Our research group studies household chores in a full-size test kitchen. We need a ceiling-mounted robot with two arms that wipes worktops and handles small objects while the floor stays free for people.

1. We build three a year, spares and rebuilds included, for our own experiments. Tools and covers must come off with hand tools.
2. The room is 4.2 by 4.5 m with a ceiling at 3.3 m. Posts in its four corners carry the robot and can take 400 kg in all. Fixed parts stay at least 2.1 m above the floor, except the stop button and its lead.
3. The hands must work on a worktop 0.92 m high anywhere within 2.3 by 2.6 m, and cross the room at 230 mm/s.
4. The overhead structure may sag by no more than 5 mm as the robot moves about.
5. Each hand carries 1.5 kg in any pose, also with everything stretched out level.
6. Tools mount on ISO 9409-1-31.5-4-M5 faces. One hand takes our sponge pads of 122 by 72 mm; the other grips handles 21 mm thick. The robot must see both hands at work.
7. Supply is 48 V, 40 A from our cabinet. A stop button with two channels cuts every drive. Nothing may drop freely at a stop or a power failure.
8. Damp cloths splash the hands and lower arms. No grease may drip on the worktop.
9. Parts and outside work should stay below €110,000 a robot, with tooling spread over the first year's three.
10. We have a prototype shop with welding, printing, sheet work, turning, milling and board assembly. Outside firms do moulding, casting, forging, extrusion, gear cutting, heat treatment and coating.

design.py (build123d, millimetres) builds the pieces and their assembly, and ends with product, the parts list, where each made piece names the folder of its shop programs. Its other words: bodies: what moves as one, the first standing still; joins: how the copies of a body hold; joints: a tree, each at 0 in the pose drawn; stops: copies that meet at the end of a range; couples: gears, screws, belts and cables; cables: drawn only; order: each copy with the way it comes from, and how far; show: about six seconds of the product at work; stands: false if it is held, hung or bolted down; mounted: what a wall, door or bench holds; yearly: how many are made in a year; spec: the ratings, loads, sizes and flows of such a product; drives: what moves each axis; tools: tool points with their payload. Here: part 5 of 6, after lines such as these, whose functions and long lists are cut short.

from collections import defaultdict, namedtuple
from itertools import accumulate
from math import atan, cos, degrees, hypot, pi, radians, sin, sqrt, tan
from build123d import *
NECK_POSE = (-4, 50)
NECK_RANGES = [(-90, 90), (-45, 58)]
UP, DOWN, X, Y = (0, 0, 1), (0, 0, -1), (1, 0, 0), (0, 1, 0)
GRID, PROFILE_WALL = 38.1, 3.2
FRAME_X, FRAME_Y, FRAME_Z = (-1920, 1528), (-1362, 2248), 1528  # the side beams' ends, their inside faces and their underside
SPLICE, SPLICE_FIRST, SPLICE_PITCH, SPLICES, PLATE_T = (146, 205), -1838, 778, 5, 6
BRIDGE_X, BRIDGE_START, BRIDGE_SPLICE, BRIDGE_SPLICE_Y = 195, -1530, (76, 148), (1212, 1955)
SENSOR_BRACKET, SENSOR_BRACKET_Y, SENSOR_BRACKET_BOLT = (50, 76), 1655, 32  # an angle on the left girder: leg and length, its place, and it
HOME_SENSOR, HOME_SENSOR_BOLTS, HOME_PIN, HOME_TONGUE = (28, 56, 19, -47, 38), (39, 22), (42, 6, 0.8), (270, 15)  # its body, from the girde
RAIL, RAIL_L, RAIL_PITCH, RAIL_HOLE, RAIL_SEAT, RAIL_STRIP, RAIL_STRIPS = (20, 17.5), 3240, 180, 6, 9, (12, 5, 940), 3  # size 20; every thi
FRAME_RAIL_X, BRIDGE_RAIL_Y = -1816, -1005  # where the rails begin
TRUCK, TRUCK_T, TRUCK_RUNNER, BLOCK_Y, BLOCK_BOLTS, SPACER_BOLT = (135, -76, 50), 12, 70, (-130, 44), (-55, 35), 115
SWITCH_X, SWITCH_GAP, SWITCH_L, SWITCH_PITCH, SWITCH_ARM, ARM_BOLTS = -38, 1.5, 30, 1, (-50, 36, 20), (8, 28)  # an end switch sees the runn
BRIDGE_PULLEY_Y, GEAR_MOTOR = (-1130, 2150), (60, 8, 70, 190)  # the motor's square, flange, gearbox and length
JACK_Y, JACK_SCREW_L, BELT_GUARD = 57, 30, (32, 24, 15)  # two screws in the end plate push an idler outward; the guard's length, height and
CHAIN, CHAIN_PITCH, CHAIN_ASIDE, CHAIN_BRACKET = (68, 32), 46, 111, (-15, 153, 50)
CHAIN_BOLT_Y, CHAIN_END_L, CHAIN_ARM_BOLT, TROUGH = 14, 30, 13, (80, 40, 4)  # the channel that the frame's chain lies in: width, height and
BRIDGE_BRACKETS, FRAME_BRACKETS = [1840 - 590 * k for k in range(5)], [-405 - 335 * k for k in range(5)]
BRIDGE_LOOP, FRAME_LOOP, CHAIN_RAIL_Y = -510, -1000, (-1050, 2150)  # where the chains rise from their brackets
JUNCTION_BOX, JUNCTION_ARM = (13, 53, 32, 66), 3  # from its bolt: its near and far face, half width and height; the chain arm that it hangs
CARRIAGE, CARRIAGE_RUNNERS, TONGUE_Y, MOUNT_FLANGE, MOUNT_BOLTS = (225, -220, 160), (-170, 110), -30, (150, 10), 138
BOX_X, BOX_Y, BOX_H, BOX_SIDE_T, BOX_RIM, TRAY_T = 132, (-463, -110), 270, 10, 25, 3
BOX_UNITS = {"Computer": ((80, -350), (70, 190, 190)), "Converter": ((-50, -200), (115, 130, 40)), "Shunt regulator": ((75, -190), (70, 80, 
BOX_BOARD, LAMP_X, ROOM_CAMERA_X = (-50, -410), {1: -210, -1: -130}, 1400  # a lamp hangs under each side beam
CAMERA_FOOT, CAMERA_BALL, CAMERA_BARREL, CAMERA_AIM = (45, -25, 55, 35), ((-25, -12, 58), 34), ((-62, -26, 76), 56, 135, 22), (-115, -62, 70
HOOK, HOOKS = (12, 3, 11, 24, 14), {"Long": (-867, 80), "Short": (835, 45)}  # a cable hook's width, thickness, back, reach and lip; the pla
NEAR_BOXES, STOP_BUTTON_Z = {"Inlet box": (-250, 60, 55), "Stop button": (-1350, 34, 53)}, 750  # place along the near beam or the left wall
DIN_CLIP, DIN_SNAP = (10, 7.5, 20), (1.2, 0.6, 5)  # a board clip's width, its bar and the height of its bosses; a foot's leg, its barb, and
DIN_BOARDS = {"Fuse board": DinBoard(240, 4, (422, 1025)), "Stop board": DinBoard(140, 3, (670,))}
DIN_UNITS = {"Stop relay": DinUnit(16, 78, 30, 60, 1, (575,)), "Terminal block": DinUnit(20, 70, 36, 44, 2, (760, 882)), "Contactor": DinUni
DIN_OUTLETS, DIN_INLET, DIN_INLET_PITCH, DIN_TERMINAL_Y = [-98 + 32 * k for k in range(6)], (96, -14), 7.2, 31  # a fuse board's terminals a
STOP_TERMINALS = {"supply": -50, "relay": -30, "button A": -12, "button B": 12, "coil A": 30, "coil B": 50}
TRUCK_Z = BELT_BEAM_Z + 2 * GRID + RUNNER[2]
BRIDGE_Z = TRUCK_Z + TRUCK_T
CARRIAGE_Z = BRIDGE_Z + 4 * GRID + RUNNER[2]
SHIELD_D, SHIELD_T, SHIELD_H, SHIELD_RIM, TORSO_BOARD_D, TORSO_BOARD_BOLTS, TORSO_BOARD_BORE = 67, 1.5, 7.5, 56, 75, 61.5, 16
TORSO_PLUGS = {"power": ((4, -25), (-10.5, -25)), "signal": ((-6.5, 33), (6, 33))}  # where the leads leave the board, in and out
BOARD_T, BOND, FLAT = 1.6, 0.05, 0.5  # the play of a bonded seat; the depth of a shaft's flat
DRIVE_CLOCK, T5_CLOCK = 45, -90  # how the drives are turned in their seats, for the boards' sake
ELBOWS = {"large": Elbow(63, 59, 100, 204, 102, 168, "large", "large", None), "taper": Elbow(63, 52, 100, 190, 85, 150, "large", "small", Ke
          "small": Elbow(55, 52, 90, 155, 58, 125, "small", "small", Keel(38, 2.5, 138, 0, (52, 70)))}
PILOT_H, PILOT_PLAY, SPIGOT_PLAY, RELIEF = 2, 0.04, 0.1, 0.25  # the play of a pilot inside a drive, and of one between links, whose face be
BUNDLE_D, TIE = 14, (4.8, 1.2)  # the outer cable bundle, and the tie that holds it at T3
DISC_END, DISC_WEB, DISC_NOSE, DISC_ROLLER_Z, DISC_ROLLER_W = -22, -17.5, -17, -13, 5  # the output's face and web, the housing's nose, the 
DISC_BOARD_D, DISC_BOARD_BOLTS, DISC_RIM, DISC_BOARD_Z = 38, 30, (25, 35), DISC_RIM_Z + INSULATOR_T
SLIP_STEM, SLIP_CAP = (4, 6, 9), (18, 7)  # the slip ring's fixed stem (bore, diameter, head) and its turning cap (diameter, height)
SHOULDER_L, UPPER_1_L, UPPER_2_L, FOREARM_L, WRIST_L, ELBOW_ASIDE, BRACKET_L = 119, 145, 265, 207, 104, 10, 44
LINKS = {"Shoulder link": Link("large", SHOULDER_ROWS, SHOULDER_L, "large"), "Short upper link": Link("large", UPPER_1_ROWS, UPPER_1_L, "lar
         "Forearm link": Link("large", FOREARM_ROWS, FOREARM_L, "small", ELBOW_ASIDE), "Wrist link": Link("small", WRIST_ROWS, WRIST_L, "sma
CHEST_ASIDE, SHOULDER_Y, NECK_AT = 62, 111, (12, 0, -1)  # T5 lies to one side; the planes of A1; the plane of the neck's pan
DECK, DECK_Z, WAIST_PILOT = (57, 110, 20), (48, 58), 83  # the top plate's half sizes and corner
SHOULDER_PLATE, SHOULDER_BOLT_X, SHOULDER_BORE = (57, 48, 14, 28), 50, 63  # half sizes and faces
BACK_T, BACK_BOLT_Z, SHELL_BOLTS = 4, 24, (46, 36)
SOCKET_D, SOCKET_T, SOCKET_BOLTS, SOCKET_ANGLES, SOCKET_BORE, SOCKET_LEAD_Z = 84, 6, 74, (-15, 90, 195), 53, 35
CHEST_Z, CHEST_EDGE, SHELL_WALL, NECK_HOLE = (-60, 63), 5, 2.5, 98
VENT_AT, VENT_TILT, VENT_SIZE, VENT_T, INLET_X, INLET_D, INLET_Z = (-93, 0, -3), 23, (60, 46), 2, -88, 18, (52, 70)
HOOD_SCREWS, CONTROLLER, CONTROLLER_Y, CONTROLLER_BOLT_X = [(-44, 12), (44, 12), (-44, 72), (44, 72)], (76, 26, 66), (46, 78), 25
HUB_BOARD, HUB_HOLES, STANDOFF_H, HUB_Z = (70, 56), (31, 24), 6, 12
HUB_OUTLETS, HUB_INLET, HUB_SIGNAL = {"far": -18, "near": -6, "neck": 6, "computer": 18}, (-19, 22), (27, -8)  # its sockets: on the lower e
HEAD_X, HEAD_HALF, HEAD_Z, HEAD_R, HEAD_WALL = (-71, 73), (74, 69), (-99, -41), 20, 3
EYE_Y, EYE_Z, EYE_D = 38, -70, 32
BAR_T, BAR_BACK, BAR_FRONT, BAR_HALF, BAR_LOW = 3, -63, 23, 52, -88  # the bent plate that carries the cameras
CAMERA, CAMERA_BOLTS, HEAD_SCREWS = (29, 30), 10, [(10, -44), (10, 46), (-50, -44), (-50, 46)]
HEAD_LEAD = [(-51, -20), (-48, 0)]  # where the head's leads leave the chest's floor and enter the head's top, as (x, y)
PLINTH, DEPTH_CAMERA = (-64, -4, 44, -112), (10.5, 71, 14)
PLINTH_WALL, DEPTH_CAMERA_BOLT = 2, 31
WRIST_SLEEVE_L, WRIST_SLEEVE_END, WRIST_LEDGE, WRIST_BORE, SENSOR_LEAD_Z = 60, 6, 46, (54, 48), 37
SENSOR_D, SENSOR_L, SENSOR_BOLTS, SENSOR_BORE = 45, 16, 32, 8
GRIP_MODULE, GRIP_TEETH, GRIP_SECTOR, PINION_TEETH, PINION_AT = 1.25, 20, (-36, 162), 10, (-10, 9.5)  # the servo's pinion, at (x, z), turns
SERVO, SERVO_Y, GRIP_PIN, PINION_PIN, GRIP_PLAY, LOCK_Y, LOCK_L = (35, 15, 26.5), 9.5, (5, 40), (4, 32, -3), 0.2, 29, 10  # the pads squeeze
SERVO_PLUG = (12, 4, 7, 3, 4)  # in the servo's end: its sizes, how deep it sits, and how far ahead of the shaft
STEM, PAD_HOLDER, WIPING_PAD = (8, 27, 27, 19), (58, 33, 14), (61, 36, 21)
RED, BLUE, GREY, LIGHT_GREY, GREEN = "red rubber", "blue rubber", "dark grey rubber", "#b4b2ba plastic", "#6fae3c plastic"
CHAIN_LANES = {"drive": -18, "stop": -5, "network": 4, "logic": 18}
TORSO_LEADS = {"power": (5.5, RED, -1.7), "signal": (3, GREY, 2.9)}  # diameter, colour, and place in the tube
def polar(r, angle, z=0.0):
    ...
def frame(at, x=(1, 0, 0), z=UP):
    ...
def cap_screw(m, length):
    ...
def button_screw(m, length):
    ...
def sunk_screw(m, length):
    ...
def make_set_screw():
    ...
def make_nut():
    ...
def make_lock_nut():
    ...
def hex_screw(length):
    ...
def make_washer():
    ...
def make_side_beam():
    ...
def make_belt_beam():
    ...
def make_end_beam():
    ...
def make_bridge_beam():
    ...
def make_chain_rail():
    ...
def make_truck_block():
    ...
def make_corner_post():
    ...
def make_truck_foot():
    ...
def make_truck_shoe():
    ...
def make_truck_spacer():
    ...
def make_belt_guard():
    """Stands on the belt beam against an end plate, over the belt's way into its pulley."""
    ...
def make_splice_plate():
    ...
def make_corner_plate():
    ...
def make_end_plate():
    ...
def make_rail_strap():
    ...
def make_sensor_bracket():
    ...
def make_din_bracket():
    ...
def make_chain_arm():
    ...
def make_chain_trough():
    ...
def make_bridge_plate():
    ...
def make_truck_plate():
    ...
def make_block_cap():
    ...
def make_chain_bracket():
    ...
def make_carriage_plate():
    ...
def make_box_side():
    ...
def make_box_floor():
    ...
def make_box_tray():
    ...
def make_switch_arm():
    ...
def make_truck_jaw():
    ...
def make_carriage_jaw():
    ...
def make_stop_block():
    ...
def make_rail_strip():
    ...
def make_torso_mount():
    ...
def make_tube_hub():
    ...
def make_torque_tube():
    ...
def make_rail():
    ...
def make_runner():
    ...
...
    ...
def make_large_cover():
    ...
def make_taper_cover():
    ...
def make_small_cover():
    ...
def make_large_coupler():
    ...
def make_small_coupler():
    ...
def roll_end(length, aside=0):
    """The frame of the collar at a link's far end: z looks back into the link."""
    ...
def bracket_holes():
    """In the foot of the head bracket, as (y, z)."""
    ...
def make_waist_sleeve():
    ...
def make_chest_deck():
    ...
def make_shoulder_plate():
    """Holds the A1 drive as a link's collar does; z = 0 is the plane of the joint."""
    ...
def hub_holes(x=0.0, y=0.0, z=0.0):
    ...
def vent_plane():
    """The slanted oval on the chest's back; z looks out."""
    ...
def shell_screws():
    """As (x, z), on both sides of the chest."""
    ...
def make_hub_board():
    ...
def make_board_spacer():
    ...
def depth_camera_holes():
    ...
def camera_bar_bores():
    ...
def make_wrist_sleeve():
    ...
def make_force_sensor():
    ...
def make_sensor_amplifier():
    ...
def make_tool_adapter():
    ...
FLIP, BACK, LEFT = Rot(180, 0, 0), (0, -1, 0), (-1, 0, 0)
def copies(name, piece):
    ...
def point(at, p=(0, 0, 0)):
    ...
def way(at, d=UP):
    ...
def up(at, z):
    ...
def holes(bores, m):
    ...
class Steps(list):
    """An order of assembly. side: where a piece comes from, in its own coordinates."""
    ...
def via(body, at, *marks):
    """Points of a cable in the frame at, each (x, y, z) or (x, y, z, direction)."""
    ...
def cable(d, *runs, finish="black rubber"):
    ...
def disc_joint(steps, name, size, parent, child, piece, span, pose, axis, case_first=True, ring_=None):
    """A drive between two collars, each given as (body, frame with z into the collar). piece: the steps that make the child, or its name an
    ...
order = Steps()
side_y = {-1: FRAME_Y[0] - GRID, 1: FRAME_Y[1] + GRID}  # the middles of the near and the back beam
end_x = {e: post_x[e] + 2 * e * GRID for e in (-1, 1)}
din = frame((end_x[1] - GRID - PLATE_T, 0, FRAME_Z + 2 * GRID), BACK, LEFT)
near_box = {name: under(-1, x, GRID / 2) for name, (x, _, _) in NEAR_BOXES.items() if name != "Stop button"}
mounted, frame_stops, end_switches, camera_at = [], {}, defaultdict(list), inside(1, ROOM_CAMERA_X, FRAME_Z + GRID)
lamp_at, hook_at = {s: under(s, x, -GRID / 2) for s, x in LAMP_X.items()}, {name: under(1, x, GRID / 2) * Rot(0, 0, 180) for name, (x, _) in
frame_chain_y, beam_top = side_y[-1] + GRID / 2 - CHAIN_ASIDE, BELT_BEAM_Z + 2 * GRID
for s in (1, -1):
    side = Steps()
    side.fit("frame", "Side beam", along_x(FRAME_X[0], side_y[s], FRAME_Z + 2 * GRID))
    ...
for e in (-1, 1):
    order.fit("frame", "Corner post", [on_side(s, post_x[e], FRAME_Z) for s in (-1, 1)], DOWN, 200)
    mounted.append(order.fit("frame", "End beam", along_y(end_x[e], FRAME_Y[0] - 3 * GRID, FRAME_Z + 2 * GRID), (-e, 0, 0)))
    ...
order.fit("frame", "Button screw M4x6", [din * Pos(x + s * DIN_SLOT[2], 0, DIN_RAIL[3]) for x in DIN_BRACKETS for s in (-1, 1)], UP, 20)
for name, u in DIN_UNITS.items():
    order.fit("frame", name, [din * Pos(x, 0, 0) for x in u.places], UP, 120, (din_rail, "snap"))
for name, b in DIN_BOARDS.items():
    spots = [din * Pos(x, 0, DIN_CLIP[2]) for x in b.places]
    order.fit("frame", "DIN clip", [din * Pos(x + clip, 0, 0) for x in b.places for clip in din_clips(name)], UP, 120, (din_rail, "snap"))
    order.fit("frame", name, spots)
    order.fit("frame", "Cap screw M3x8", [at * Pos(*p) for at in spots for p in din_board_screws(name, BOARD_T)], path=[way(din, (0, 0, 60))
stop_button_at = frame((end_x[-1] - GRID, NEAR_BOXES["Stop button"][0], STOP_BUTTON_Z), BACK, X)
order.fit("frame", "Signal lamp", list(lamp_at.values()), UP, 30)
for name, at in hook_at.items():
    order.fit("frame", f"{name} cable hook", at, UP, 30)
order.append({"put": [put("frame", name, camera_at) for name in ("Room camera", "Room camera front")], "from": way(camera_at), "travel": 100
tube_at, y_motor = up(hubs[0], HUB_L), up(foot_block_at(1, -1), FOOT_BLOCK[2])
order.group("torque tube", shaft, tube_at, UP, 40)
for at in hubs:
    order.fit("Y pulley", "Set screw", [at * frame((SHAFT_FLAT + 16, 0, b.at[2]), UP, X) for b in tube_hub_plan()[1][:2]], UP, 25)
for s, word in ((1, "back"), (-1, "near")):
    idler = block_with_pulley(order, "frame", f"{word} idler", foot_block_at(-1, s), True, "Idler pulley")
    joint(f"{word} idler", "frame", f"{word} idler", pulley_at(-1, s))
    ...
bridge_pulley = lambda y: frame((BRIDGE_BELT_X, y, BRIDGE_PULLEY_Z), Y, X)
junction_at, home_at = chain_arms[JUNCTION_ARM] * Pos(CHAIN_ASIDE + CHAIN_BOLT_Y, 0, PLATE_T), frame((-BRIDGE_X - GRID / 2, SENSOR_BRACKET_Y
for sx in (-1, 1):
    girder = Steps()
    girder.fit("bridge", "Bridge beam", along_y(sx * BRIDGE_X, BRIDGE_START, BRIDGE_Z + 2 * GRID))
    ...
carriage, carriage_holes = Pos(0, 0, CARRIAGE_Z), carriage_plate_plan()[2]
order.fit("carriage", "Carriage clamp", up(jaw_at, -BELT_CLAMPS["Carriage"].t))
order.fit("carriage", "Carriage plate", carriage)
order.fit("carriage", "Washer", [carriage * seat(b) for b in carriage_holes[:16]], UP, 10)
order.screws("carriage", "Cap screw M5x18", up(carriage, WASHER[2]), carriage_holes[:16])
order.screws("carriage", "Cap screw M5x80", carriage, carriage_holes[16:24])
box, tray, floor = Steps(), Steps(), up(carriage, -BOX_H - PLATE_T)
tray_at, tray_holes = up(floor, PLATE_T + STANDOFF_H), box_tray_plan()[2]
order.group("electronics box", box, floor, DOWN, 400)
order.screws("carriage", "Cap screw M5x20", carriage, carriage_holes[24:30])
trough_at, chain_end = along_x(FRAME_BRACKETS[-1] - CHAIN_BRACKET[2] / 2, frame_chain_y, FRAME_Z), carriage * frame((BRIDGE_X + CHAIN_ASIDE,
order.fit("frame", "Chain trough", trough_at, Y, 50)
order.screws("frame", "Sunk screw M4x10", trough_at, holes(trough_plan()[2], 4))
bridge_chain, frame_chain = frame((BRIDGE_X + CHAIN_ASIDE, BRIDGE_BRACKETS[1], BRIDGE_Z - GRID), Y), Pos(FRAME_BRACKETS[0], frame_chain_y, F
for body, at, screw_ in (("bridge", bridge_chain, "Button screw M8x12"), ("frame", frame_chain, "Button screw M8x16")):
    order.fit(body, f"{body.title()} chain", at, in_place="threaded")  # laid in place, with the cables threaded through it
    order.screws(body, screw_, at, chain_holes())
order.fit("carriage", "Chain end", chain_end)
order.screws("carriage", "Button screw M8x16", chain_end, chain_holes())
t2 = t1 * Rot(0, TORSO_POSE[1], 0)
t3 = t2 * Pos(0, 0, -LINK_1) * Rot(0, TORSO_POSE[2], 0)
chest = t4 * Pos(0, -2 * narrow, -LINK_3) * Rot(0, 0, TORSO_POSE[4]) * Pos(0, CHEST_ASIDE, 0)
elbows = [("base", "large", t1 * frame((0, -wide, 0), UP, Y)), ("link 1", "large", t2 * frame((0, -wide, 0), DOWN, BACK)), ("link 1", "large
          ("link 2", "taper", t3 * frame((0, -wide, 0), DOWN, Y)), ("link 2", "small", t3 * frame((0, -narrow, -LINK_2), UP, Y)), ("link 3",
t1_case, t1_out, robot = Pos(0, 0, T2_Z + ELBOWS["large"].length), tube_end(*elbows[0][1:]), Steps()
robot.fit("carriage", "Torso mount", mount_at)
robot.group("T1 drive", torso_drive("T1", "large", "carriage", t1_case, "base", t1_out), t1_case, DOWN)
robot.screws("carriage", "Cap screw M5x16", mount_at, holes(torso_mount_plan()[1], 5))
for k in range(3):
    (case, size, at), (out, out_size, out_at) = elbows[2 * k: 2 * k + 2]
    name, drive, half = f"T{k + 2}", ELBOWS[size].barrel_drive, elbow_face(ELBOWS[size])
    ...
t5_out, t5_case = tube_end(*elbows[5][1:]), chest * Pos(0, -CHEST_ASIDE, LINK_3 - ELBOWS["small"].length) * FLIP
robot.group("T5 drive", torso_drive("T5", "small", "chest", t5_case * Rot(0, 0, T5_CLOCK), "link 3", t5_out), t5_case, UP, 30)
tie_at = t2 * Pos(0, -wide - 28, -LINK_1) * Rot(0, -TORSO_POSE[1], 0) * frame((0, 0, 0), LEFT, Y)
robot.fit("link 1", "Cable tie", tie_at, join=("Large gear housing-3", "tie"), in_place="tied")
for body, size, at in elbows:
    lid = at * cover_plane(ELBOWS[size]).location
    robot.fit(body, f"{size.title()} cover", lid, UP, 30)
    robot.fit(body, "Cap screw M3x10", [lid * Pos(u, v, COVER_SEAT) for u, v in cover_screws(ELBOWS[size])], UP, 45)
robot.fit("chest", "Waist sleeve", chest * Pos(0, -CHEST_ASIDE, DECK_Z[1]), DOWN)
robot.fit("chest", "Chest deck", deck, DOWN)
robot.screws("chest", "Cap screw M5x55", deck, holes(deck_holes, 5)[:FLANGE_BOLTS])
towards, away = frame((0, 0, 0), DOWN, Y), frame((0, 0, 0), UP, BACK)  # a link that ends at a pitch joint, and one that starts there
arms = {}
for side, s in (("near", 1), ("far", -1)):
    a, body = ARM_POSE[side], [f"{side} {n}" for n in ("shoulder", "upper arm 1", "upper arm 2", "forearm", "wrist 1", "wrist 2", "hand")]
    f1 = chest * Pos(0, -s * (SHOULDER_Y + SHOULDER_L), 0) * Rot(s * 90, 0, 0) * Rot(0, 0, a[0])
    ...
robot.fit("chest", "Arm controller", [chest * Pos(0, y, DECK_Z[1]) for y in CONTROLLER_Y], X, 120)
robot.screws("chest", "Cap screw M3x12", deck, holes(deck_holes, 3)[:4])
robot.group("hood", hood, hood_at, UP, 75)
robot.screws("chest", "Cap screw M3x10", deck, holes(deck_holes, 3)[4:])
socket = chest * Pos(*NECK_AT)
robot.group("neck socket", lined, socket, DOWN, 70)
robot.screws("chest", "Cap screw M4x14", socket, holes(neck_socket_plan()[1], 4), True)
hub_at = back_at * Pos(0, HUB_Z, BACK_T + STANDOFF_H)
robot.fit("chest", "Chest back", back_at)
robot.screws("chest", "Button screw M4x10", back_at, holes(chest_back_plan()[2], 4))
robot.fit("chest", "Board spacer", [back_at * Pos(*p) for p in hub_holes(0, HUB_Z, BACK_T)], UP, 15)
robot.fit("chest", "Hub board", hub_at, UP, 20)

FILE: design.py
robot.fit("chest", "Button screw M3x12", [hub_at * Pos(*p) for p in hub_holes(z=BOARD_T)], UP, 20)

# ---------------------------------------------------------------- neck and head
pan = up(socket, -WRIST_L) * Rot(0, 0, NECK_POSE[0])
head, neck, bracket = pan * Rot(0, NECK_POSE[1], 0), pan * away, Steps()
disc_joint(robot, "H1", "wrist", ("chest", socket), ("neck", neck * roll_end(WRIST_L)), ("Wrist link", neck), NECK_RANGES[0], NECK_POSE[0], way(chest))
bracket.inserts("head", bracket.fit("head", "Head bracket", head * towards), [head * towards * frame((BRACKET_L, y, z), Y, X) for y, z in bracket_holes()])
disc_joint(robot, "H2", "wrist", ("neck", neck), ("head", head * towards), bracket, NECK_RANGES[1], NECK_POSE[1], way(head, Y))
eyes, rear = Steps(), Steps()
top_holes, front_holes, _ = camera_bar_bores()
eyes.fit("head", "Camera bar", head)
eyes.fit("head", "Camera", [head * frame((BAR_FRONT, s * EYE_Y, EYE_Z), Y, X) for s in (-1, 1)])
eyes.screws("head", "Cap screw M3x8", head, holes(front_holes, 3), True)
robot.group("cameras", eyes, head, DOWN, 30)
robot.screws("head", "Cap screw M3x8", head, holes(top_holes, 3), True)
head_back = rear.fit("head", "Head back shell", head)
rear.fit("head", "Depth camera", head * Pos(PLINTH[1] - PLINTH_WALL, 0, PLINTH[3] + PLINTH_WALL), path=[way(head, (0, 0, 25)), way(head, (40, 0, 0))])
rear.screws("head", "Button screw M3x6", head, depth_camera_holes())
robot.group("back of the head", rear, head, LEFT, 90)
robot.fit("head", "Grommet", head * Pos(*HEAD_LEAD[1], HEAD_Z[1]), UP, 8, (head_back, "press"))
robot.fit("head", "Head front shell", head, X, 90)
robot.fit("head", "Button screw M3x6", [head * Pos(x, y, HEAD_Z[1]) for x, y in HEAD_SCREWS], UP, 15)
shell = Steps()
back_shell = shell.fit("chest", "Chest back shell", chest)
shell.fit("chest", "Vent panel", chest * vent_plane().location, UP, 20, (back_shell, "glue"))
shell.fit("chest", "Bundle sleeve", chest * Pos(INLET_X, 0, 0), UP, 30, (back_shell, "glue"))
shell.fit("chest", "Grommet", chest * Pos(*HEAD_LEAD[0], CHEST_Z[0]) * FLIP, UP, 8, (back_shell, "press"))
robot.group("back of the chest", shell, chest, LEFT, 90)
robot.fit("chest", "Chest front shell", chest, X, 90)
for s in (-1, 1):
    for x, z in shell_screws():
        robot.fit("chest", "Cap screw M3x10", chest * frame((x, s * (SHOULDER_Y - SHOULDER_PLATE[2] + 4), z), X, (0, s, 0)), path=[way(chest, (0, 28 * s, 0)), way(chest, (4 * x, 0, min(z, 0)))])
order.group("robot", robot, Pos(), DOWN, 500)
order.screws("carriage", "Cap screw M6x20", carriage, holes(carriage_holes, 6))


# ---------------------------------------------------------------- cables
room, low = Pos(), FRAME_Z - 15
inlet, inlet_half = near_box["Inlet box"], NEAR_BOXES["Inlet box"][1]
tray_top = lambda name: tray_at * Pos(*BOX_UNITS[name][0], TRAY_T + BOX_UNITS[name][1][2])
box_board, computer_port = tray_at * Pos(*BOX_BOARD, TRAY_T + STANDOFF_H + BOARD_T), lambda y, z: via("carriage", tray_top("Computer"), (-35, y, z, X))
lane_z, frame_end, bridge_end = CHAIN[1] / 2 + 2, FRAME_LOOP - FRAME_BRACKETS[0], BRIDGE_LOOP - BRIDGE_BRACKETS[1]
frame_rise, bridge_rise = BRIDGE_Z - FRAME_Z - TROUGH[2] - 2 * lane_z, CARRIAGE_Z + TRUCK_T - BRIDGE_Z + GRID
chain_rail, x_motor = Pos(BRIDGE_X + GRID / 2 + 6.5, 0, BRIDGE_Z), bridge_pulley(BRIDGE_PULLEY_Y[0])  # the fixed leads are tied to the right girder's outer face


def frame_chain_run(name):
    y, top = CHAIN_LANES[name], lane_z + frame_rise
    return [*via("frame", frame_chain, (60, y, lane_z - 2, LEFT), (0, y, lane_z, LEFT), (frame_end, y, lane_z, LEFT), (frame_end - frame_rise / 2, y, lane_z + frame_rise / 2, UP), (frame_end, y, top, X)),
            *via("bridge", frame_chain, (-BRIDGE_X - FRAME_BRACKETS[0], y, top, X), (BRIDGE_X + 115 - FRAME_BRACKETS[0], y, top, X)),
            *via("bridge", chain_rail, (163 - y, FRAME_Y[0] - 40, 8, Y))]


def bridge_chain_run(name):
    y, z = CHAIN_LANES[name], TRUCK_T + lane_z
    return [*via("bridge", chain_rail, (0, CHAIN_RAIL_Y[0] + 200, y, Y), (0, BRIDGE_BRACKETS[1] + 30, y, Y), (40, BRIDGE_BRACKETS[1] + 80 + y, y / 2 - 8, X)),
            *via("bridge", bridge_chain, (40, -y, lane_z, LEFT), (bridge_end, -y, lane_z, LEFT), (bridge_end - bridge_rise / 2, -y, lane_z + bridge_rise / 2, UP), (bridge_end, -y, lane_z + bridge_rise, X)),
            *via("carriage", chain_end, (15, -y, lane_z, X)), *via("carriage", carriage, (BRIDGE_X + 40, TONGUE_Y + 75 + y, z, LEFT))]


def into_box(name, unit_, x=0, y=0):
    """From the carriage's top down onto a unit."""
    top = tray_top(unit_) * Pos(x, y, 0)
    return [*via("carriage", carriage, (150 - CHAIN_LANES[name], -60, TRUCK_T + 50, BACK), (top.position.X, top.position.Y, -5, DOWN)), *via("carriage", top, (0, 0, 0, DOWN))]


def to_y_motor(y, z):
    """Along the near beam's underside, and up round the frame's corner."""
    return [*via("frame", room, (200, side_y[-1] + y, low, X), (FRAME_X[1] - 220, side_y[-1] + y, low, X), (FRAME_X[1] - 60, side_y[-1] + y - 110, low)), *via("frame", y_motor, (0, -90, z, Y), (0, -30, z, Y))]


def din_terminal(board, k, x):
    """The frame of a terminal's mouth, on the k-th copy of a board."""
    return din * Pos(DIN_BOARDS[board].places[k] + x, DIN_TERMINAL_Y, DIN_CLIP[2] + BOARD_T + 4)


def din_pole(name, k, x, side=1):
    """The frame of a pole on a unit's top or underside; y looks out of it."""
    u = DIN_UNITS[name]
    return din * Pos(u.places[k] + x, side * u.high / 2, u.shoulder - 10) * Rot(0, 0, 90 - 90 * side)


def din_wire(d, start, end, finish, *between):
    """From pole to pole. between: points of its way, in the rail's coordinates."""
    cable(d, via("frame", start, (0, 0, 0, Y), (0, 8, 0, Y)), via("frame", din, *between), via("frame", end, (0, 8, 0, BACK), (0, 0, 0, BACK)), finish=finish)


def along_frame(lane, x):
    """From under the switchgear's near end, round the corner and along the near beam's inner face to x. lane: how far it lies from the beams."""
    z = FRAME_Z + 8
    return via("frame", room, (end_x[1] - GRID - lane, FRAME_Y[0] + 190, z, BACK), (FRAME_X[1] - 20, FRAME_Y[0] + 45 + lane, z, (-2, -1, 0)), (FRAME_X[1] - 200, FRAME_Y[0] + lane, z, LEFT), (x, FRAME_Y[0] + lane, z, LEFT))


def to_frame_chain(name, lane):
    """On under the near beam, into the chain."""
    x = 12 * lane - 150
    return [*along_frame(lane, x + 120), *via("frame", room, (x, side_y[-1], low - 16, (-1, -2, 0)), (x - 160, frame_chain_y + CHAIN_LANES[name], FRAME_Z + 18, LEFT)), *frame_chain_run(name)]


def to_junction(k):
    """Under the chain, and in a loop to one of the junction box's glands."""
    y = -95 - 25 * k
    return [*via("bridge", junction_at, (-55, y, 0, X), (-15, y, 2, X), (8, y, 32, (0.3, 0.3, 1)), (22, y / 2 - 22, 68 + 7 * k, (0.3, 1, 0)), (26 + 12 * k, -JUNCTION_BOX[2], 54, (0, 2, -1)))]


backwards = lambda run: [[body, at, [-v for v in along]] for body, at, along in run[::-1]]
onto_rail = lambda name: via("bridge", chain_rail, (70 - CHAIN_LANES[name], CHAIN_RAIL_Y[0] + 60, CHAIN_LANES[name], (-1, 1, 0)))
under_x_motor = lambda name: [*via("bridge", chain_rail, (135 - CHAIN_LANES[name], BRIDGE_PULLEY_Y[0], 10, Y)), *onto_rail(name)]
from_x_motor = lambda name, z: [*via("bridge", x_motor, (15, -30, z, BACK)), *onto_rail(name)]
# The supply comes to the near terminal block. From there it feeds the logic's fuse board, and through both contactors and the far terminal block the drives' fuse board.
drives_x, logic_x = DIN_BOARDS["Fuse board"].places
drives_out, logic_out = ([din_terminal("Fuse board", k, x) for x in DIN_OUTLETS] for k in (0, 1))
stop_out, under_din = {name: din_terminal("Stop board", 0, x) for name, x in STOP_TERMINALS.items()}, 8 - 2 * GRID
(far_x, near_x), (stop_x,), plug_z = DIN_UNITS["Terminal block"].places, DIN_BOARDS["Stop board"].places, DIN_CLIP[2] + BOARD_T
cable(12, via("frame", inlet, (-inlet_half, 0, 35, LEFT), (-inlet_half - 90, 0, 35, LEFT)), via("frame", room, (0, FRAME_Y[0] + 20, low - 20, (1, 1, 0))), backwards(along_frame(72, 120)), via("frame", din, (near_x + 60, under_din, 66, LEFT)),
      via("frame", din_pole("Terminal block", 1, 0, -1), (0, 0, 0, BACK)))
pole = DIN_UNITS["Contactor"].wide / DIN_UNITS["Contactor"].poles  # a contactor switches one outer pole from top to bottom; its middle terminals are the coil's
din_wire(4, din_pole("Terminal block", 1, -5), din_pole("Contactor", 1, -pole, -1), RED, (near_x - 8, 44, 58, BACK), (near_x - 47, -44, 66, BACK))
din_wire(4, din_pole("Contactor", 1, -pole), din_pole("Contactor", 0, pole), RED, (far_x + 61, 57, 32, LEFT))
din_wire(4, din_pole("Contactor", 0, pole, -1), din_pole("Terminal block", 0, 5, -1), RED, (far_x + 28, -58, 30, LEFT))
din_wire(4, din_pole("Terminal block", 1, 5), din_pole("Terminal block", 0, 5), "black rubber", (near_x - 20, 60, 18, LEFT), (far_x + 30, 60, 18, LEFT))
for k, x, way_ in ((0, drives_x, [(far_x - 30, -48, 50, (-1, 1, 0)), (stop_x, -14, 52, LEFT), (stop_x - 95, 2, 68, LEFT)]), (1, logic_x, [(near_x + 35, -46, 50, (1, 1, 0)), (logic_x, -20, 62, X)])):
    for s, finish in ((1, RED), (-1, "black rubber")):  # 6 mm2 each, like the contactors' wires
        pin, lift = (x + DIN_INLET[0] + s * DIN_INLET_PITCH / 2, DIN_INLET[1]), 2 * s * (2 * k - 1)
        cable(4, via("frame", din_pole("Terminal block", k, 14 * k - 7, -1), (0, 0, 6 + lift, Y)), via("frame", din, *((u, v, z + lift, along) for u, v, z, along in way_), (*pin, plug_z + 24, DOWN), (*pin, plug_z, DOWN)), finish=finish)
# The stop board takes the button's two channels, and works a contactor with each; the stop relay needs both.
din_wire(3, logic_out[0], stop_out["supply"], "black rubber", (near_x + 15, 54, 10, LEFT), (stop_x - 20, 54, 10, LEFT))
din_wire(3, stop_out["relay"], din_pole("Stop relay", 0, 0), RED, (stop_x - 62, 60, 28, LEFT))
for k, name in enumerate(("coil B", "coil A")):
    din_wire(3, stop_out[name], din_pole("Contactor", k, 0), "black rubber", (far_x + 12 * k, 64 + 8 * k, 36, X))


def down_from(terminal, lane, reach=110):
    """Out of a terminal, and over its board's parts down to its lane."""
    x = point(din.inverse() * terminal)[0]
    return [*via("frame", terminal, (0, 0, 0, Y), (0, 8, 0, Y), (8, 14, 22, (1, -0.5, 1))), *via("frame", din, (x + reach / 2, 0, 64, (reach, -100, 0)), (x + reach, under_din + 14, max(lane, 50), (1, -1, -0.5)), (x + reach + 50, under_din, lane - PLATE_T, X))]


for name in ("button A", "button B"):
    cable(3, down_from(stop_out[name], 58, 30), via("frame", din, (near_x - 60, under_din, 52, X)))
cable(6, via("frame", din, (near_x - 60, under_din, 52, X)), along_frame(58, FRAME_X[0] + 330), via("frame", stop_button_at, (0, STOP_BUTTON_Z - FRAME_Z + 200, 25, Y), (0, -34, 25, Y)))
# Drive power goes to the Y motor, and in one lead of three pairs to the X motor and on to the carriage; the network takes the same ways. Logic power and the stop line go straight there.
for k, terminal in enumerate(drives_out[:3]):
    cable(4, down_from(terminal, 20, 230 - 32 * k), finish=BLUE)
cable(12, via("frame", din, (drives_x + DIN_OUTLETS[0] + 280, under_din, 14, X)), to_frame_chain("drive", 20), via("bridge", x_motor, (-15, -30, 195, Y)))
cable(6, via("frame", drives_out[3], (0, 0, 0, Y), (0, 12, 0, Y)), via("frame", din, (drives_x + 50, 66, 2, X), (logic_x + 140, 66, 2, X), (logic_x + 190, 2 * GRID + 7, -2, X), (logic_x + 250, 2 * GRID + 4, -30, X), (-side_y[-1] + 60, 2 * GRID + 4, -30, X)), via("frame", y_motor, (30, 0, 150, LEFT)))
cable(12, from_x_motor("drive", 195), bridge_chain_run("drive"), into_box("drive", "Shunt regulator"), finish=GREEN)
cable(4, down_from(logic_out[1], 34), finish=GREEN)
cable(12, down_from(logic_out[1], 34)[-1:], to_frame_chain("logic", 34), under_x_motor("logic"), bridge_chain_run("logic"), into_box("logic", "Converter"), finish=GREEN)
cable(6, via("frame", inlet, (-48, -34, 30, BACK), (-20, -69, 14, X)), frame_chain_run("network"), via("bridge", x_motor, (-15, -30, 165, Y)), finish=BLUE)
cable(6, from_x_motor("network", 165), bridge_chain_run("network"), into_box("network", "Computer", 0, 50), finish=GREEN)
cable(6, via("frame", inlet, (-inlet_half, -22, 14, LEFT)), to_y_motor(-12, 110), finish=BLUE)
cable(6, via("frame", din_pole("Stop relay", 0, 0, -1), (0, 0, 0, Y)), via("frame", din, (stop_x - 30, under_din, 40, X)), to_frame_chain("stop", 46), under_x_motor("stop"), bridge_chain_run("stop")[:1],
      via("bridge", chain_rail, (0, BRIDGE_BRACKETS[JUNCTION_ARM] + 45, CHAIN_LANES["stop"], Y)), to_junction(0), finish=LIGHT_GREY)
# Each pair of end switches goes to its motor's driver, along the top edge of its beam; those of the bridge cross both girders behind the carriage's travel.
beam_face, girder_top, girder_face = FRAME_Y[0] + PLATE_T + 2, BRIDGE_Z + 4 * GRID, -BRIDGE_X - GRID / 2 - PLATE_T - 2
for k, at in enumerate(end_switches["frame"]):
    along_beam = [(FRAME_RAIL_X + 120, beam_face, beam_top - 8, X), (FRAME_RAIL_X + RAIL_L - 80, beam_face, beam_top - 8, X)] * (k == 0)
    cable(3, via("frame", at, (0, 0, SWITCH_L, UP), (9 * (2 * k - 1), 0, SWITCH_L + 9, (2 * k - 1, 0, 0))),
          via("frame", room, *along_beam, (FRAME_X[1] - 90 + 5 * k, FRAME_Y[0] + 32, beam_top + 5, X), (FRAME_X[1] - 55 + 5 * k, FRAME_Y[0] + 15, beam_top + 38, BACK), (FRAME_X[1] - 55 + 5 * k, side_y[-1] - 100, beam_top + 40, BACK)),
          via("frame", y_motor, (0, 30, 135 + 10 * k, BACK)))
for k, at in enumerate(end_switches["bridge"]):
    along_beam, y = [(girder_face, BRIDGE_RAIL_Y + RAIL_L - 150, girder_top - 8, BACK)] * k, FRAME_Y[0] + 12 - 4 * k
    cable(3, via("bridge", at, (0, 0, SWITCH_L, UP)), via("bridge", room, *along_beam, (girder_face, BRIDGE_RAIL_Y - 120 + 200 * k, girder_top - 4 - 4 * k, BACK), (girder_face, y + 60, girder_top + 6 - 3 * k, BACK), (-BRIDGE_X, y, girder_top + 3, X), (BRIDGE_X + GRID, y, girder_top + 3, X)),
          via("bridge", x_motor, (-40, 62, 165 + 10 * k, X), (0, 30, 165 + 10 * k, BACK)), finish=BLUE)
cable(4, via("bridge", home_at, (HOME_SENSOR[2] / 2, -HOME_PIN[0], HOME_SENSOR[3], DOWN)), via("bridge", room, (-BRIDGE_X - 30, SENSOR_BRACKET_Y - 70, BRIDGE_Z - 16, (1, -2, 0.5)), (-BRIDGE_X, SENSOR_BRACKET_Y - 220, BRIDGE_Z + 2, BACK),  # in the girder's bottom slot
      (-BRIDGE_X, FRAME_Y[0] + 170, BRIDGE_Z + 2, BACK), (-BRIDGE_X, FRAME_Y[0] + 95, BRIDGE_Z - 50, (0, -1, -1)), (-BRIDGE_X + 50, FRAME_Y[0] + 70, TRUCK_Z - 55, X), (BRIDGE_X + 110, FRAME_Y[0] + 70, TRUCK_Z - 55, X)),
      via("bridge", x_motor, (-30, 0, 130, X)), finish=BLUE)
cable(4, via("frame", inlet, (-inlet_half, 24, 14, LEFT)), via("frame", lamp_at[-1], (24, -7, 12, LEFT)))
for y, finish, sags, end in ((0, "black rubber", [(-1500, 20), (-1187, 50), (HOOKS["Long"][0], 73), (-548, 57)], via("frame", lamp_at[1], (-25, 0, 9, X))),
                             (-12, BLUE, [(-1500, 30), (-1189, 74), (-821, 111), (-442, 79), (-150, 12), (-18, 7), (231, 41), (546, 13), (HOOKS["Short"][0], 36), (1200, 10)], via("frame", camera_at, (-30, CAMERA_FOOT[1], 12, Y)))):
    cable(6, via("frame", inlet, (y, 34, 30, Y)), via("frame", room, (-420, side_y[-1] + 75 - y, low, LEFT), (FRAME_X[0] + 100, side_y[-1] + 75 - y, low, LEFT), (end_x[-1] - y, FRAME_Y[0] + 200, low, Y), (end_x[-1] - y, FRAME_Y[1] - 100, low, Y),
                                                 (FRAME_X[0] + 100, side_y[1] + 12 - y, low, X), *((x, side_y[1] + 12 - y, FRAME_Z - sag) for x, sag in sags)), end, finish=finish)
cable(6, via("carriage", tray_top("Shunt regulator"), (-20, -20, 0, UP), (-55, -25, 35, LEFT)), via("carriage", tray_top("Converter"), (35, -20, 0, DOWN)), finish=RED)
for p, x in ((HUB_INLET, 10), (HUB_SIGNAL, 30)):  # the logic rail, and 48 V that holds this hub's relay
    cable(4, via("carriage", tray_top("Converter"), (x, -50, 0, UP), (x, -110, 30, BACK)), via("carriage", box_board, (*p, 0, DOWN)), finish=RED)
cable(4, via("carriage", box_board, (HUB_OUTLETS["computer"], -HUB_BOARD[1] / 2, 3, BACK), (HUB_OUTLETS["computer"] + 8, -HUB_BOARD[1] / 2 - 22, 22, UP)), computer_port(-70, -130), finish=RED)

# The torso's power, and beside it the bus with the stop line, go from board to board through the cable tubes.
board_top = lambda size: spline_back(size) + motor_stations(size).shield + SHIELD_H + BOARD_T
on_board = lambda body, at, size, marks: via(body, up(at, board_top(size)), *marks)
turned_round = lambda marks: [(*m[:3], -Vector(m[3])) for m in marks[::-1]]


def to_tube(lead, k):
    """From its pads or socket, over the board's parts."""
    (x, y), aside = TORSO_PLUGS[lead][k], TORSO_LEADS[lead][2]
    loop = [(x, y, 3, BACK), (x, y - 11, 9, UP), (x / 2, y + 3, 16, Y), (0, aside, 3, DOWN)] if lead == "power" else [(x, y, 1.5, Y), (x, y + 4.5, 4.5, UP), (x, y - 8, 9.5, (0, -3, 1)), (x, y - 18, 12.5, BACK), (0, aside, 3, DOWN)]
    return [*loop, (0, aside, -10, DOWN)]


def to_socket(lead):
    """Round the board's rim, from the side of the elbow's tube."""
    x, y = TORSO_PLUGS[lead][0]
    return [(x + 14, y - 17, 5, LEFT), (x, y, 3, Y)] if lead == "power" else [(41, -12, 5, Y), (33, 27, 4, (-1, 1, 0)), (x + 8, y + 7, 2, LEFT), (x, y, 1.5, BACK)]


t1_top, t5_board = up(t1_case, board_top("large")), t5_case * Rot(0, 0, T5_CLOCK)
(power_x, power_y), (signal_x, signal_y) = (TORSO_PLUGS[lead][0] for lead in TORSO_LEADS)
t1_signal = via("carriage", t1_top, (signal_x, signal_y + 12, 40, DOWN), (signal_x, signal_y + 12, 12, DOWN), (signal_x, signal_y, 1.5, BACK))
cable(5.5, via("carriage", tray_top("Shunt regulator"), (-20, 20, 0, UP)), via("carriage", carriage, (45, -160, TRUCK_T + 10, UP), (20, -95, TRUCK_T + 45, Y)),
      via("carriage", t1_top, (power_x, power_y - 20, 30, DOWN), (power_x, power_y, 3, Y)), finish=RED)
cable(6, backwards(to_junction(1)), via("bridge", chain_rail, (0, BRIDGE_BRACKETS[JUNCTION_ARM] + 180, CHAIN_LANES["stop"], Y)), bridge_chain_run("stop")[1:], via("carriage", carriage, (60, 45, TRUCK_T + 60, LEFT)), t1_signal, finish=LIGHT_GREY)
cable(3, via("carriage", tray_top("Computer"), (-20, 80, 0, UP)), via("carriage", carriage, (40, -200, TRUCK_T + 40, Y), (-6, 0, TRUCK_T + 60, Y)), t1_signal, finish=BLUE)
for lead, (d, finish, aside) in TORSO_LEADS.items():
    drive_at, case, drive = t1_case, "carriage", "large"
    for k in range(4):
        run = [*on_board(case, drive_at, drive, to_tube(lead, 1)), *via(elbows[max(2 * k - 1, 0)][0], drive_at, (0, aside, -PILOT_H, DOWN))]
        if k:
            body, size, at = elbows[2 * k - 1]
            run += via(body, at, (55, 2 * aside, ELBOWS[size].offset, X), (ELBOWS[size].length, 2 * aside, ELBOWS[size].offset, X))
        if k < 3:
            case, size, at = elbows[2 * k]
            e, drive = ELBOWS[size], "long" if k == 2 else "large"
            drive_at = up(at, -elbow_face(e)) * Rot(0, 0, DRIVE_CLOCK)
            cable(d, run, via(case, at, (e.length - 30, 2 * aside, e.offset, LEFT)), on_board(case, drive_at, drive, to_socket(lead)), finish=finish)
    cable(d, run[:-1], via("link 3", t5_board, (0, aside, -PILOT_H, UP)), on_board("chest", t5_board, "small", turned_round(to_tube(lead, 0))), finish=finish)

# The outer bundle has a loop in the box that pays out as T1 turns, is tied at T3, and hangs in a second loop to the chest. It holds the arms' supply and the cameras' three USB leads.
breakout, inlet_end = (-85, -335, 90), (INLET_X, 0, INLET_Z[0])
cable(4, via("carriage", tray_top("Converter"), (-35, -50, 0, UP), (-35, -85, 15, BACK)), via("carriage", floor, (*breakout, UP)), finish=RED)
for k in range(3):
    cable(3, via("carriage", floor, (*breakout, DOWN)), computer_port(-10 + 20 * k, -160), finish=BLUE)

cable(BUNDLE_D, via("carriage", floor, (*breakout, UP), (-90, -275, 220, Y), (-90, -210, 150, DOWN), (-80, -140, 80, (0, 1, -0.7)), (-90, -97, 15, DOWN)), via("link 1", t2, (-102, -122, -51), (-88, -138, -224), (-86, -136, -385)),
      via("link 1", tie_at, (ELBOWS["large"].barrel + BUNDLE_D / 2 + 1, 0, TIE[0] / 2, BACK)), via("link 2", t3, (-181, -125, -109), (-322, -115, -205)),
      via("chest", chest, (-312, -85, 183), (-240, -55, 154), (-140, -15, 137), (INLET_X, 0, INLET_Z[1], DOWN), (*inlet_end, DOWN)))
hub_face, hub_low = up(hub_at, BOARD_T), -HUB_BOARD[1] / 2
through_slot = lambda x: [*via("chest", hub_face, (x, hub_low - 8, 3.5, BACK)), *via("chest", chest, (-SHOULDER_PLATE[0] - BACK_T, -x, -34, X))]
from_hub = lambda name: [*via("chest", hub_face, (HUB_OUTLETS[name], hub_low, 3.5, BACK)), *through_slot(HUB_OUTLETS[name])]
cable(4, via("chest", chest, (*inlet_end, DOWN), (INLET_X - 5, 10, 36, (0, 1, -0.5))), via("chest", hub_face, (*HUB_INLET, 0, DOWN)), finish=RED)
cable(3, via("chest", hub_face, (*HUB_SIGNAL, 1.5, BACK)), through_slot(HUB_SIGNAL[0]), via("chest", chest, (-30, -45, -10), (35, -56, 25, UP)),
      on_board("chest", t5_board, "small", turned_round(to_tube("signal", 1)[:2])), finish=GREY)
cable(3, from_hub("neck"), via("chest", chest, (-44, -3, -15, UP), (-44, 0, 18, UP), (-24, 0, NECK_AT[2] + SOCKET_LEAD_Z, X), (-12, 0, NECK_AT[2] + SOCKET_LEAD_Z, X), (2, 0, NECK_AT[2] + DISC_BOARD_Z + BOARD_T, (1, 0, -0.5))))
for k, (side, s) in enumerate((("near", 1), ("far", -1))):
    cable(3, from_hub(side), via("chest", chest, (-42, 38 + 14 * k, 0, UP), (-44, 38 + 14 * k, DECK_Z[1] + 4, UP), (-44, 38 + 14 * k, DECK_Z[1] + 20, UP), (-CONTROLLER[0] / 2, 40 + 28 * k, DECK_Z[1] + 50, (0.5, k, 1))))
    cable(3, via("chest", chest, (-CONTROLLER[0] / 2, 46 + 20 * k, DECK_Z[1] + 22, (-0.5, -0.5 * k, -1)), (-44, 45 + 14 * k, DECK_Z[1], DOWN), (-44, 45 + 14 * k, 35, DOWN), *[(-33, -10, 12, BACK)] * (s > 0),
                 (-10, -s * (SHOULDER_Y - DISC_BOARD_Z - BOARD_T), -8, (0.5, -s, 0))))
# The USB leads pass behind the hub board and through the chest's floor. Their loop is 175 long, and its ends are never more than 130 apart.
(floor_x, floor_y), (entry_x, entry_y) = HEAD_LEAD
behind_hub = -SHOULDER_PLATE[0] - BACK_T - STANDOFF_H / 2
for k, end in enumerate(([(0, -EYE_Y, EYE_Z, X), (BAR_FRONT, -EYE_Y, EYE_Z, X)], [(0, EYE_Y, EYE_Z, X), (BAR_FRONT, EYE_Y, EYE_Z, X)], [(-45, 0, -85, DOWN), (PLINTH[1] - PLINTH_WALL - DEPTH_CAMERA[0], 0, PLINTH[3] + 10, X)])):
    (dx, dy, _), lane = polar(1.8, 120 * k - 60), floor_y + (-3.2, 3.2, 0)[k]
    cable(3, via("chest", chest, (*inlet_end, DOWN), (-72, lane / 2, 44, X), (behind_hub, lane, 36, DOWN), (behind_hub, lane, -20, DOWN), (-57, lane, -29, (1, 0, -0.7)), (floor_x + dx, floor_y + dy, -42, DOWN), (floor_x + dx, floor_y + dy, CHEST_Z[0] - 1, DOWN),
                 (-66, lane, -68, LEFT), (-92, lane, -42, LEFT), (-104, lane + 4, -52, DOWN), (-90, lane + 10, -67, (2, 0, -1)), (-55, lane + 20, -76, X)),
          via("head", head, (entry_x + dx, entry_y + dy, HEAD_Z[1] + 3, DOWN), (entry_x + dx, entry_y + dy, HEAD_Z[1] - 9, DOWN), *end))


def flat_cable(body, at, name, from_case, to_case):
    """Inside a link, from the drive in its barrel to the drive in its far collar: from a board's socket or a slip ring's flank."""
    (_, rows, length, _, aside), board, cap, r = LINKS[name], DISC_BOARD_Z + BOARD_T + 0.6, SLIP_CAP[1] - 3 - DISC_END, SLIP_CAP[0] / 2
    end = [(length - board - 10, 0, aside + 22, X), (length - board, 0, aside + 16, DOWN)] if to_case else [(length - cap - 9, 0, aside + r + 5, X), (length - cap, 0, aside + r, DOWN)]
    cable(1, via(body, at, (17, 0, board, X) if from_case else (r, 0, cap, X), *((x, 0, (z0 + z1) / 2) for x, z0, z1, _, _ in rows if x < length - 50), *end), finish="#d9c48a plastic")


flat_cable("neck", neck, "Wrist link", True, False)
wrist_cores = {finish: 1.3 * (k - 1.5) for k, finish in enumerate(("black rubber", RED, "white rubber", BLUE))}  # ground, supply and bus, to the amplifier and on to the servo
for side, (body, hand, links, face) in arms.items():
    for k, (name, at) in enumerate(links):
        flat_cable(body[k], at, name, k % 2 == 0, k in (2, 3))
    for finish, y in wrist_cores.items():
        cable(1.2, via(body[6], hand, (10, y, DISC_BOARD_Z + BOARD_T), (10, y, WRIST_LEDGE - 5)), finish=finish)
    cable(2, via(body[6], hand, (0, 15, WRIST_LEDGE - 5, DOWN), (0, 25, SENSOR_LEAD_Z, Y), (0, 35, SENSOR_LEAD_Z, Y), (0, 46, 50, UP), (0, 34, WRIST_SLEEVE_L + 4, BACK), (0, SENSOR_D / 2, WRIST_SLEEVE_L + 4, BACK)))
    if side == "near":
        grip, plug_y, plug_z = face * Rot(0, 0, 180), SERVO_Y + SERVO[2] - SERVO_PLUG[3] + SERVO_PLUG[2], PINION_AT[1] + SERVO_PLUG[4]
        for finish, x in wrist_cores.items():
            cable(1.2, via(body[6], hand, (-x, 5, WRIST_LEDGE, (0, -1, 2)), (-x, 0, WRIST_SLEEVE_L - WRIST_SLEEVE_END, UP)),
                  via(body[6], grip, (x, 0, -7, UP), (x, 8, 1, Y), (x, plug_y - 3, 1, Y), (1.5 * x, plug_y + 7, 8, UP), (2 * x, plug_y, plug_z, BACK)), finish=finish)
    else:  # the cord that ties the pad's cloth
        x = PAD_HOLDER[0] - 12
        cable(3, via(body[6], up(face, STEM[1]), (x, 0, 8, DOWN), (x, 0, -2, DOWN), (x + 12, 14, -22), (x - 6, 34, -24), (0, 38, -10, LEFT), (12 - x, 22, -16), (-x, 0, -2, UP), (-x, 0, 8, UP)), finish="white fabric")


if __name__ == "__main__":
    assembly = Compound(children=[
        *copies("Side beam", make_side_beam()),  # Side beam
        *copies("Belt beam", make_belt_beam()),  # Belt beam
        *copies("Slot nut", make_slot_nut()),  # Slot nut
        *copies("Splice plate", make_splice_plate()),  # Splice plate
        *copies("Button screw M8x16", button_screw(8, 16)),  # Button screw M8x16
        *copies("Rail strip", make_rail_strip()),  # Rail strip
        *copies("Rail", make_rail()),  # Rail
        *copies("Cap screw M5x20", cap_screw(5, 20)),  # Cap screw M5x20
        *copies("Runner", make_runner()),  # Runner
        *copies("Stop block", make_stop_block()),  # Stop block
        *copies("Buffer", make_buffer()),  # Buffer
        *copies("Cap screw M8x25", cap_screw(8, 25)),  # Cap screw M8x25
        *copies("Switch arm", make_switch_arm()),  # Switch arm
        *copies("Cap screw M4x12", cap_screw(4, 12)),  # Cap screw M4x12
        *copies("End switch", make_end_switch()),  # End switch
        *copies("Switch nut", make_switch_nut()),  # Switch nut
        *copies("Chain bracket", make_chain_bracket()),  # Chain bracket
        *copies("End plate", make_end_plate()),  # End plate
        *copies("Belt guard", make_belt_guard()),  # Belt guard
        *copies("Corner post", make_corner_post()),  # Corner post
        *copies("Cap screw M8x90", cap_screw(8, 90)),  # Cap screw M8x90
        *copies("Lock nut", make_lock_nut()),  # Lock nut
        *copies("Hex screw M6x30", hex_screw(JACK_SCREW_L)),  # Hex screw M6x30
        *copies("Inlet box", make_inlet_box()),  # Inlet box
        *copies("Contactor", make_contactor()),  # Contactor
        *copies("DIN bracket", make_din_bracket()),  # DIN bracket
        *copies("DIN rail", make_din_rail()),  # DIN rail
        *copies("Button screw M4x6", button_screw(4, 6)),  # Button screw M4x6
        *copies("DIN clip", make_din_clip()),  # DIN clip
        *copies("Stop relay", make_stop_relay()),  # Stop relay
        *copies("Terminal block", make_terminal_block()),  # Terminal block
        *copies("Fuse board", make_fuse_board()),  # Fuse board
        *copies("Stop board", make_stop_board()),  # Stop board
        *copies("End beam", make_end_beam()),  # End beam
        *copies("Gusset", make_gusset()),  # Gusset
        *copies("Corner plate", make_corner_plate()),  # Corner plate
        *copies("Stop button", make_stop_button()),  # Stop button
        *copies("Signal lamp", make_signal_lamp()),  # Signal lamp
        *copies("Long cable hook", make_long_cable_hook()),  # Long cable hook
        *copies("Short cable hook", make_short_cable_hook()),  # Short cable hook
        *copies("Room camera", make_room_camera()),  # Room camera
        *copies("Room camera front", make_room_camera_front()),  # Room camera front
        *copies("Foot block", make_foot_block()),  # Foot block
        *copies("Drive pulley", make_drive_pulley()),  # Drive pulley
        *copies("Tube pulley", make_tube_pulley()),  # Tube pulley
        *copies("Cap screw M8x120", cap_screw(8, 120)),  # Cap screw M8x120
        *copies("Torque tube", make_torque_tube()),  # Torque tube
        *copies("Tube hub", make_tube_hub()),  # Tube hub
        *copies("Cap screw M6x16", cap_screw(6, 16)),  # Cap screw M6x16
        *copies("Through pulley", make_through_pulley()),  # Through pulley
        *copies("Set screw", make_set_screw()),  # Set screw
        *copies("Gear motor case", make_gear_motor_case()),  # Gear motor case
        *copies("Gear motor output", make_gear_motor_output()),  # Gear motor output
        *copies("Cap screw M5x16", cap_screw(5, 16)),  # Cap screw M5x16
        *copies("Idler pulley", make_idler_pulley()),  # Idler pulley
        *copies("Truck clamp", make_truck_clamp()),  # Truck clamp
        *copies("Frame belt", make_frame_belt()),  # Frame belt
        *copies("Truck jaw", make_truck_jaw()),  # Truck jaw
        *copies("Cap screw M5x25", cap_screw(5, 25)),  # Cap screw M5x25
        *copies("Truck plate", make_truck_plate()),  # Truck plate
        *copies("Cap screw M5x12", cap_screw(5, 12)),  # Cap screw M5x12
        *copies("Truck block", make_truck_block()),  # Truck block
        *copies("Truck foot", make_truck_foot()),  # Truck foot
        *copies("Truck shoe", make_truck_shoe()),  # Truck shoe
        *copies("Truck nut", make_truck_nut()),  # Truck nut
        *copies("Cap screw M8x50", cap_screw(8, 50)),  # Cap screw M8x50
        *copies("Cap screw M5x35", cap_screw(5, 35)),  # Cap screw M5x35
        *copies("Block cap", make_block_cap()),  # Block cap
        *copies("Truck spacer", make_truck_spacer()),  # Truck spacer
        *copies("Bridge beam", make_bridge_beam()),  # Bridge beam
        *copies("Bridge plate", make_bridge_plate()),  # Bridge plate
        *copies("Bright screw M8x16", button_screw(8, 16)),  # Bright screw M8x16
        *copies("Sensor bracket", make_sensor_bracket()),  # Sensor bracket
        *copies("Home sensor", make_home_sensor()),  # Home sensor
        *copies("Home sensor pin", make_home_sensor_pin()),  # Home sensor pin
        *copies("Rail strap", make_rail_strap()),  # Rail strap
        *copies("Ribbed bracket", make_ribbed_bracket()),  # Ribbed bracket
        *copies("Chain arm", make_chain_arm()),  # Chain arm
        *copies("Junction box", make_junction_box()),  # Junction box
        *copies("Chain end", make_chain_end()),  # Chain end
        *copies("Cap screw M8x55", cap_screw(8, 55)),  # Cap screw M8x55
        *copies("Chain rail", make_chain_rail()),  # Chain rail
        *copies("Side block", make_side_block()),  # Side block
        *copies("Cap screw M8x70", cap_screw(8, 70)),  # Cap screw M8x70
        *copies("Carriage clamp", make_carriage_clamp()),  # Carriage clamp
        *copies("Bridge belt", make_bridge_belt()),  # Bridge belt
        *copies("Carriage jaw", make_carriage_jaw()),  # Carriage jaw
        *copies("Carriage plate", make_carriage_plate()),  # Carriage plate
        *copies("Washer", make_washer()),  # Washer
        *copies("Cap screw M5x18", cap_screw(5, 18)),  # Cap screw M5x18
        *copies("Cap screw M5x80", cap_screw(5, 80)),  # Cap screw M5x80
        *copies("Box tray", make_box_tray()),  # Box tray
        *copies("Computer", make_computer()),  # Computer
        *copies("Converter", make_converter()),  # Converter
        *copies("Shunt regulator", make_shunt_regulator()),  # Shunt regulator
        *copies("Cap screw M4x10", cap_screw(4, 10)),  # Cap screw M4x10
        *copies("Board spacer", make_board_spacer()),  # Board spacer
        *copies("Hub board", make_hub_board()),  # Hub board
        *copies("Cap screw M3x14", cap_screw(3, 14)),  # Cap screw M3x14
        *copies("Nut", make_nut()),  # Nut
        *copies("Box floor", make_box_floor()),  # Box floor
        *copies("Box side", make_box_side()),  # Box side
        *copies("Chain trough", make_chain_trough()),  # Chain trough
        *copies("Sunk screw M4x10", sunk_screw(4, 10)),  # Sunk screw M4x10
        *copies("Bridge chain", make_bridge_chain()),  # Bridge chain
        *copies("Button screw M8x12", button_screw(8, 12)),  # Button screw M8x12
        *copies("Frame chain", make_frame_chain()),  # Frame chain
        *copies("Torso mount", make_torso_mount()),  # Torso mount
        *copies("Large gear housing", make_large_gear_housing()),  # Large gear housing
        *copies("Large roller bearing inner", make_large_roller_bearing_inner()),  # Large roller bearing inner
        *copies("Large roller bearing outer", make_large_roller_bearing_outer()),  # Large roller bearing outer
        *copies("Large pressure plate", make_large_pressure_plate()),  # Large pressure plate
        *copies("Large output seal", make_large_output_seal()),  # Large output seal
        *copies("Sunk screw M4x12", sunk_screw(4, 12)),  # Sunk screw M4x12
        *copies("Large output flange", make_large_output_flange()),  # Large output flange
        *copies("Large inner plate", make_large_inner_plate()),  # Large inner plate
        *copies("Large flexspline", make_large_flexspline()),  # Large flexspline
        *copies("Large circular spline", make_large_circular_spline()),  # Large circular spline
        *copies("Large motor housing", make_large_motor_housing()),  # Large motor housing
        *copies("Input seal", make_input_seal()),  # Input seal
        *copies("Large rotor shaft", make_large_rotor_shaft()),  # Large rotor shaft
        *copies("Large rotor", make_large_rotor()),  # Large rotor
        *copies("Shaft bearing inner", make_shaft_bearing_inner()),  # Shaft bearing inner
        *copies("Shaft bearing outer", make_shaft_bearing_outer()),  # Shaft bearing outer
        *copies("Large stator", make_large_stator()),  # Large stator
        *copies("Large motor cap", make_large_motor_cap()),  # Large motor cap
        *copies("Sunk screw M3x6", sunk_screw(3, 6)),  # Sunk screw M3x6
        *copies("Large brake body", make_large_brake_body()),  # Large brake body
        *copies("Large brake disc", make_large_brake_disc()),  # Large brake disc
        *copies("Cap screw M3x12", cap_screw(3, 12)),  # Cap screw M3x12
        *copies("Brake shield", make_brake_shield()),  # Brake shield
        *copies("Cap screw M3x6", cap_screw(3, 6)),  # Cap screw M3x6
        *copies("Rotor encoder ring", make_rotor_encoder_ring()),  # Rotor encoder ring
        *copies("Large wave generator", make_large_wave_generator()),  # Large wave generator
        *copies("Cap screw M5x30", cap_screw(5, 30)),  # Cap screw M5x30
        *copies("Cable tube", make_cable_tube()),  # Cable tube
        *copies("Output encoder ring", make_output_encoder_ring()),  # Output encoder ring
        *copies("Cable bush", make_cable_bush()),  # Cable bush
        *copies("Torso insulator", make_torso_insulator()),  # Torso insulator
        *copies("Torso board", make_torso_board()),  # Torso board
        *copies("Cap screw M2.5x6", cap_screw(2.5, 6)),  # Cap screw M2.5x6
        *copies("Large elbow", make_large_elbow()),  # Large elbow
        *copies("Large coupler", make_large_coupler()),  # Large coupler
        *copies("Taper elbow", make_taper_elbow()),  # Taper elbow
        *copies("Small coupler", make_small_coupler()),  # Small coupler
        *copies("Small elbow", make_small_elbow()),  # Small elbow
        *copies("Small gear housing", make_small_gear_housing()),  # Small gear housing
        *copies("Small roller bearing inner", make_small_roller_bearing_inner()),  # Small roller bearing inner
        *copies("Small roller bearing outer", make_small_roller_bearing_outer()),  # Small roller bearing outer
        *copies("Small pressure plate", make_small_pressure_plate()),  # Small pressure plate
        *copies("Small output seal", make_small_output_seal()),  # Small output seal
        *copies("Small output flange", make_small_output_flange()),  # Small output flange
        *copies("Small inner plate", make_small_inner_plate()),  # Small inner plate
        *copies("Small flexspline", make_small_flexspline()),  # Small flexspline
        *copies("Cap screw M6x20", cap_screw(6, 20)),  # Cap screw M6x20
        *copies("Small circular spline", make_small_circular_spline()),  # Small circular spline
        *copies("Small motor housing", make_small_motor_housing()),  # Small motor housing
        *copies("Small rotor shaft", make_small_rotor_shaft()),  # Small rotor shaft
        *copies("Small rotor", make_small_rotor()),  # Small rotor
        *copies("Small stator", make_small_stator()),  # Small stator
        *copies("Small motor cap", make_small_motor_cap()),  # Small motor cap
        *copies("Small brake body", make_small_brake_body()),  # Small brake body
        *copies("Small brake disc", make_small_brake_disc()),  # Small brake disc
        *copies("Small wave generator", make_small_wave_generator()),  # Small wave generator
        *copies("Cap screw M4x25", cap_screw(4, 25)),  # Cap screw M4x25
        *copies("Long motor housing", make_long_motor_housing()),  # Long motor housing
        *copies("Long rotor shaft", make_long_rotor_shaft()),  # Long rotor shaft
        *copies("Long rotor", make_long_rotor()),  # Long rotor
        *copies("Long stator", make_long_stator()),  # Long stator
        *copies("Long cable tube", make_long_cable_tube()),  # Long cable tube
        *copies("Hole plug", make_hole_plug()),  # Hole plug
        *copies("Cap screw M5x14", cap_screw(5, 14)),  # Cap screw M5x14
        *copies("Cable tie", make_cable_tie()),  # Cable tie
        *copies("Large cover", make_large_cover()),  # Large cover
        *copies("Cap screw M3x10", cap_screw(3, 10)),  # Cap screw M3x10
        *copies("Taper cover", make_taper_cover()),  # Taper cover
        *copies("Small cover", make_small_cover()),  # Small cover
        *copies("Waist sleeve", make_waist_sleeve()),  # Waist sleeve
        *copies("Chest deck", make_chest_deck()),  # Chest deck
        *copies("Cap screw M5x55", cap_screw(5, 55)),  # Cap screw M5x55
        *copies("Wrist sleeve", make_wrist_sleeve()),  # Wrist sleeve
        *copies("Force sensor", make_force_sensor()),  # Force sensor
        *copies("Sensor amplifier", make_sensor_amplifier()),  # Sensor amplifier
        *copies("Tool adapter", make_tool_adapter()),  # Tool adapter
        *copies("Shoulder plate", make_shoulder_plate()),  # Shoulder plate
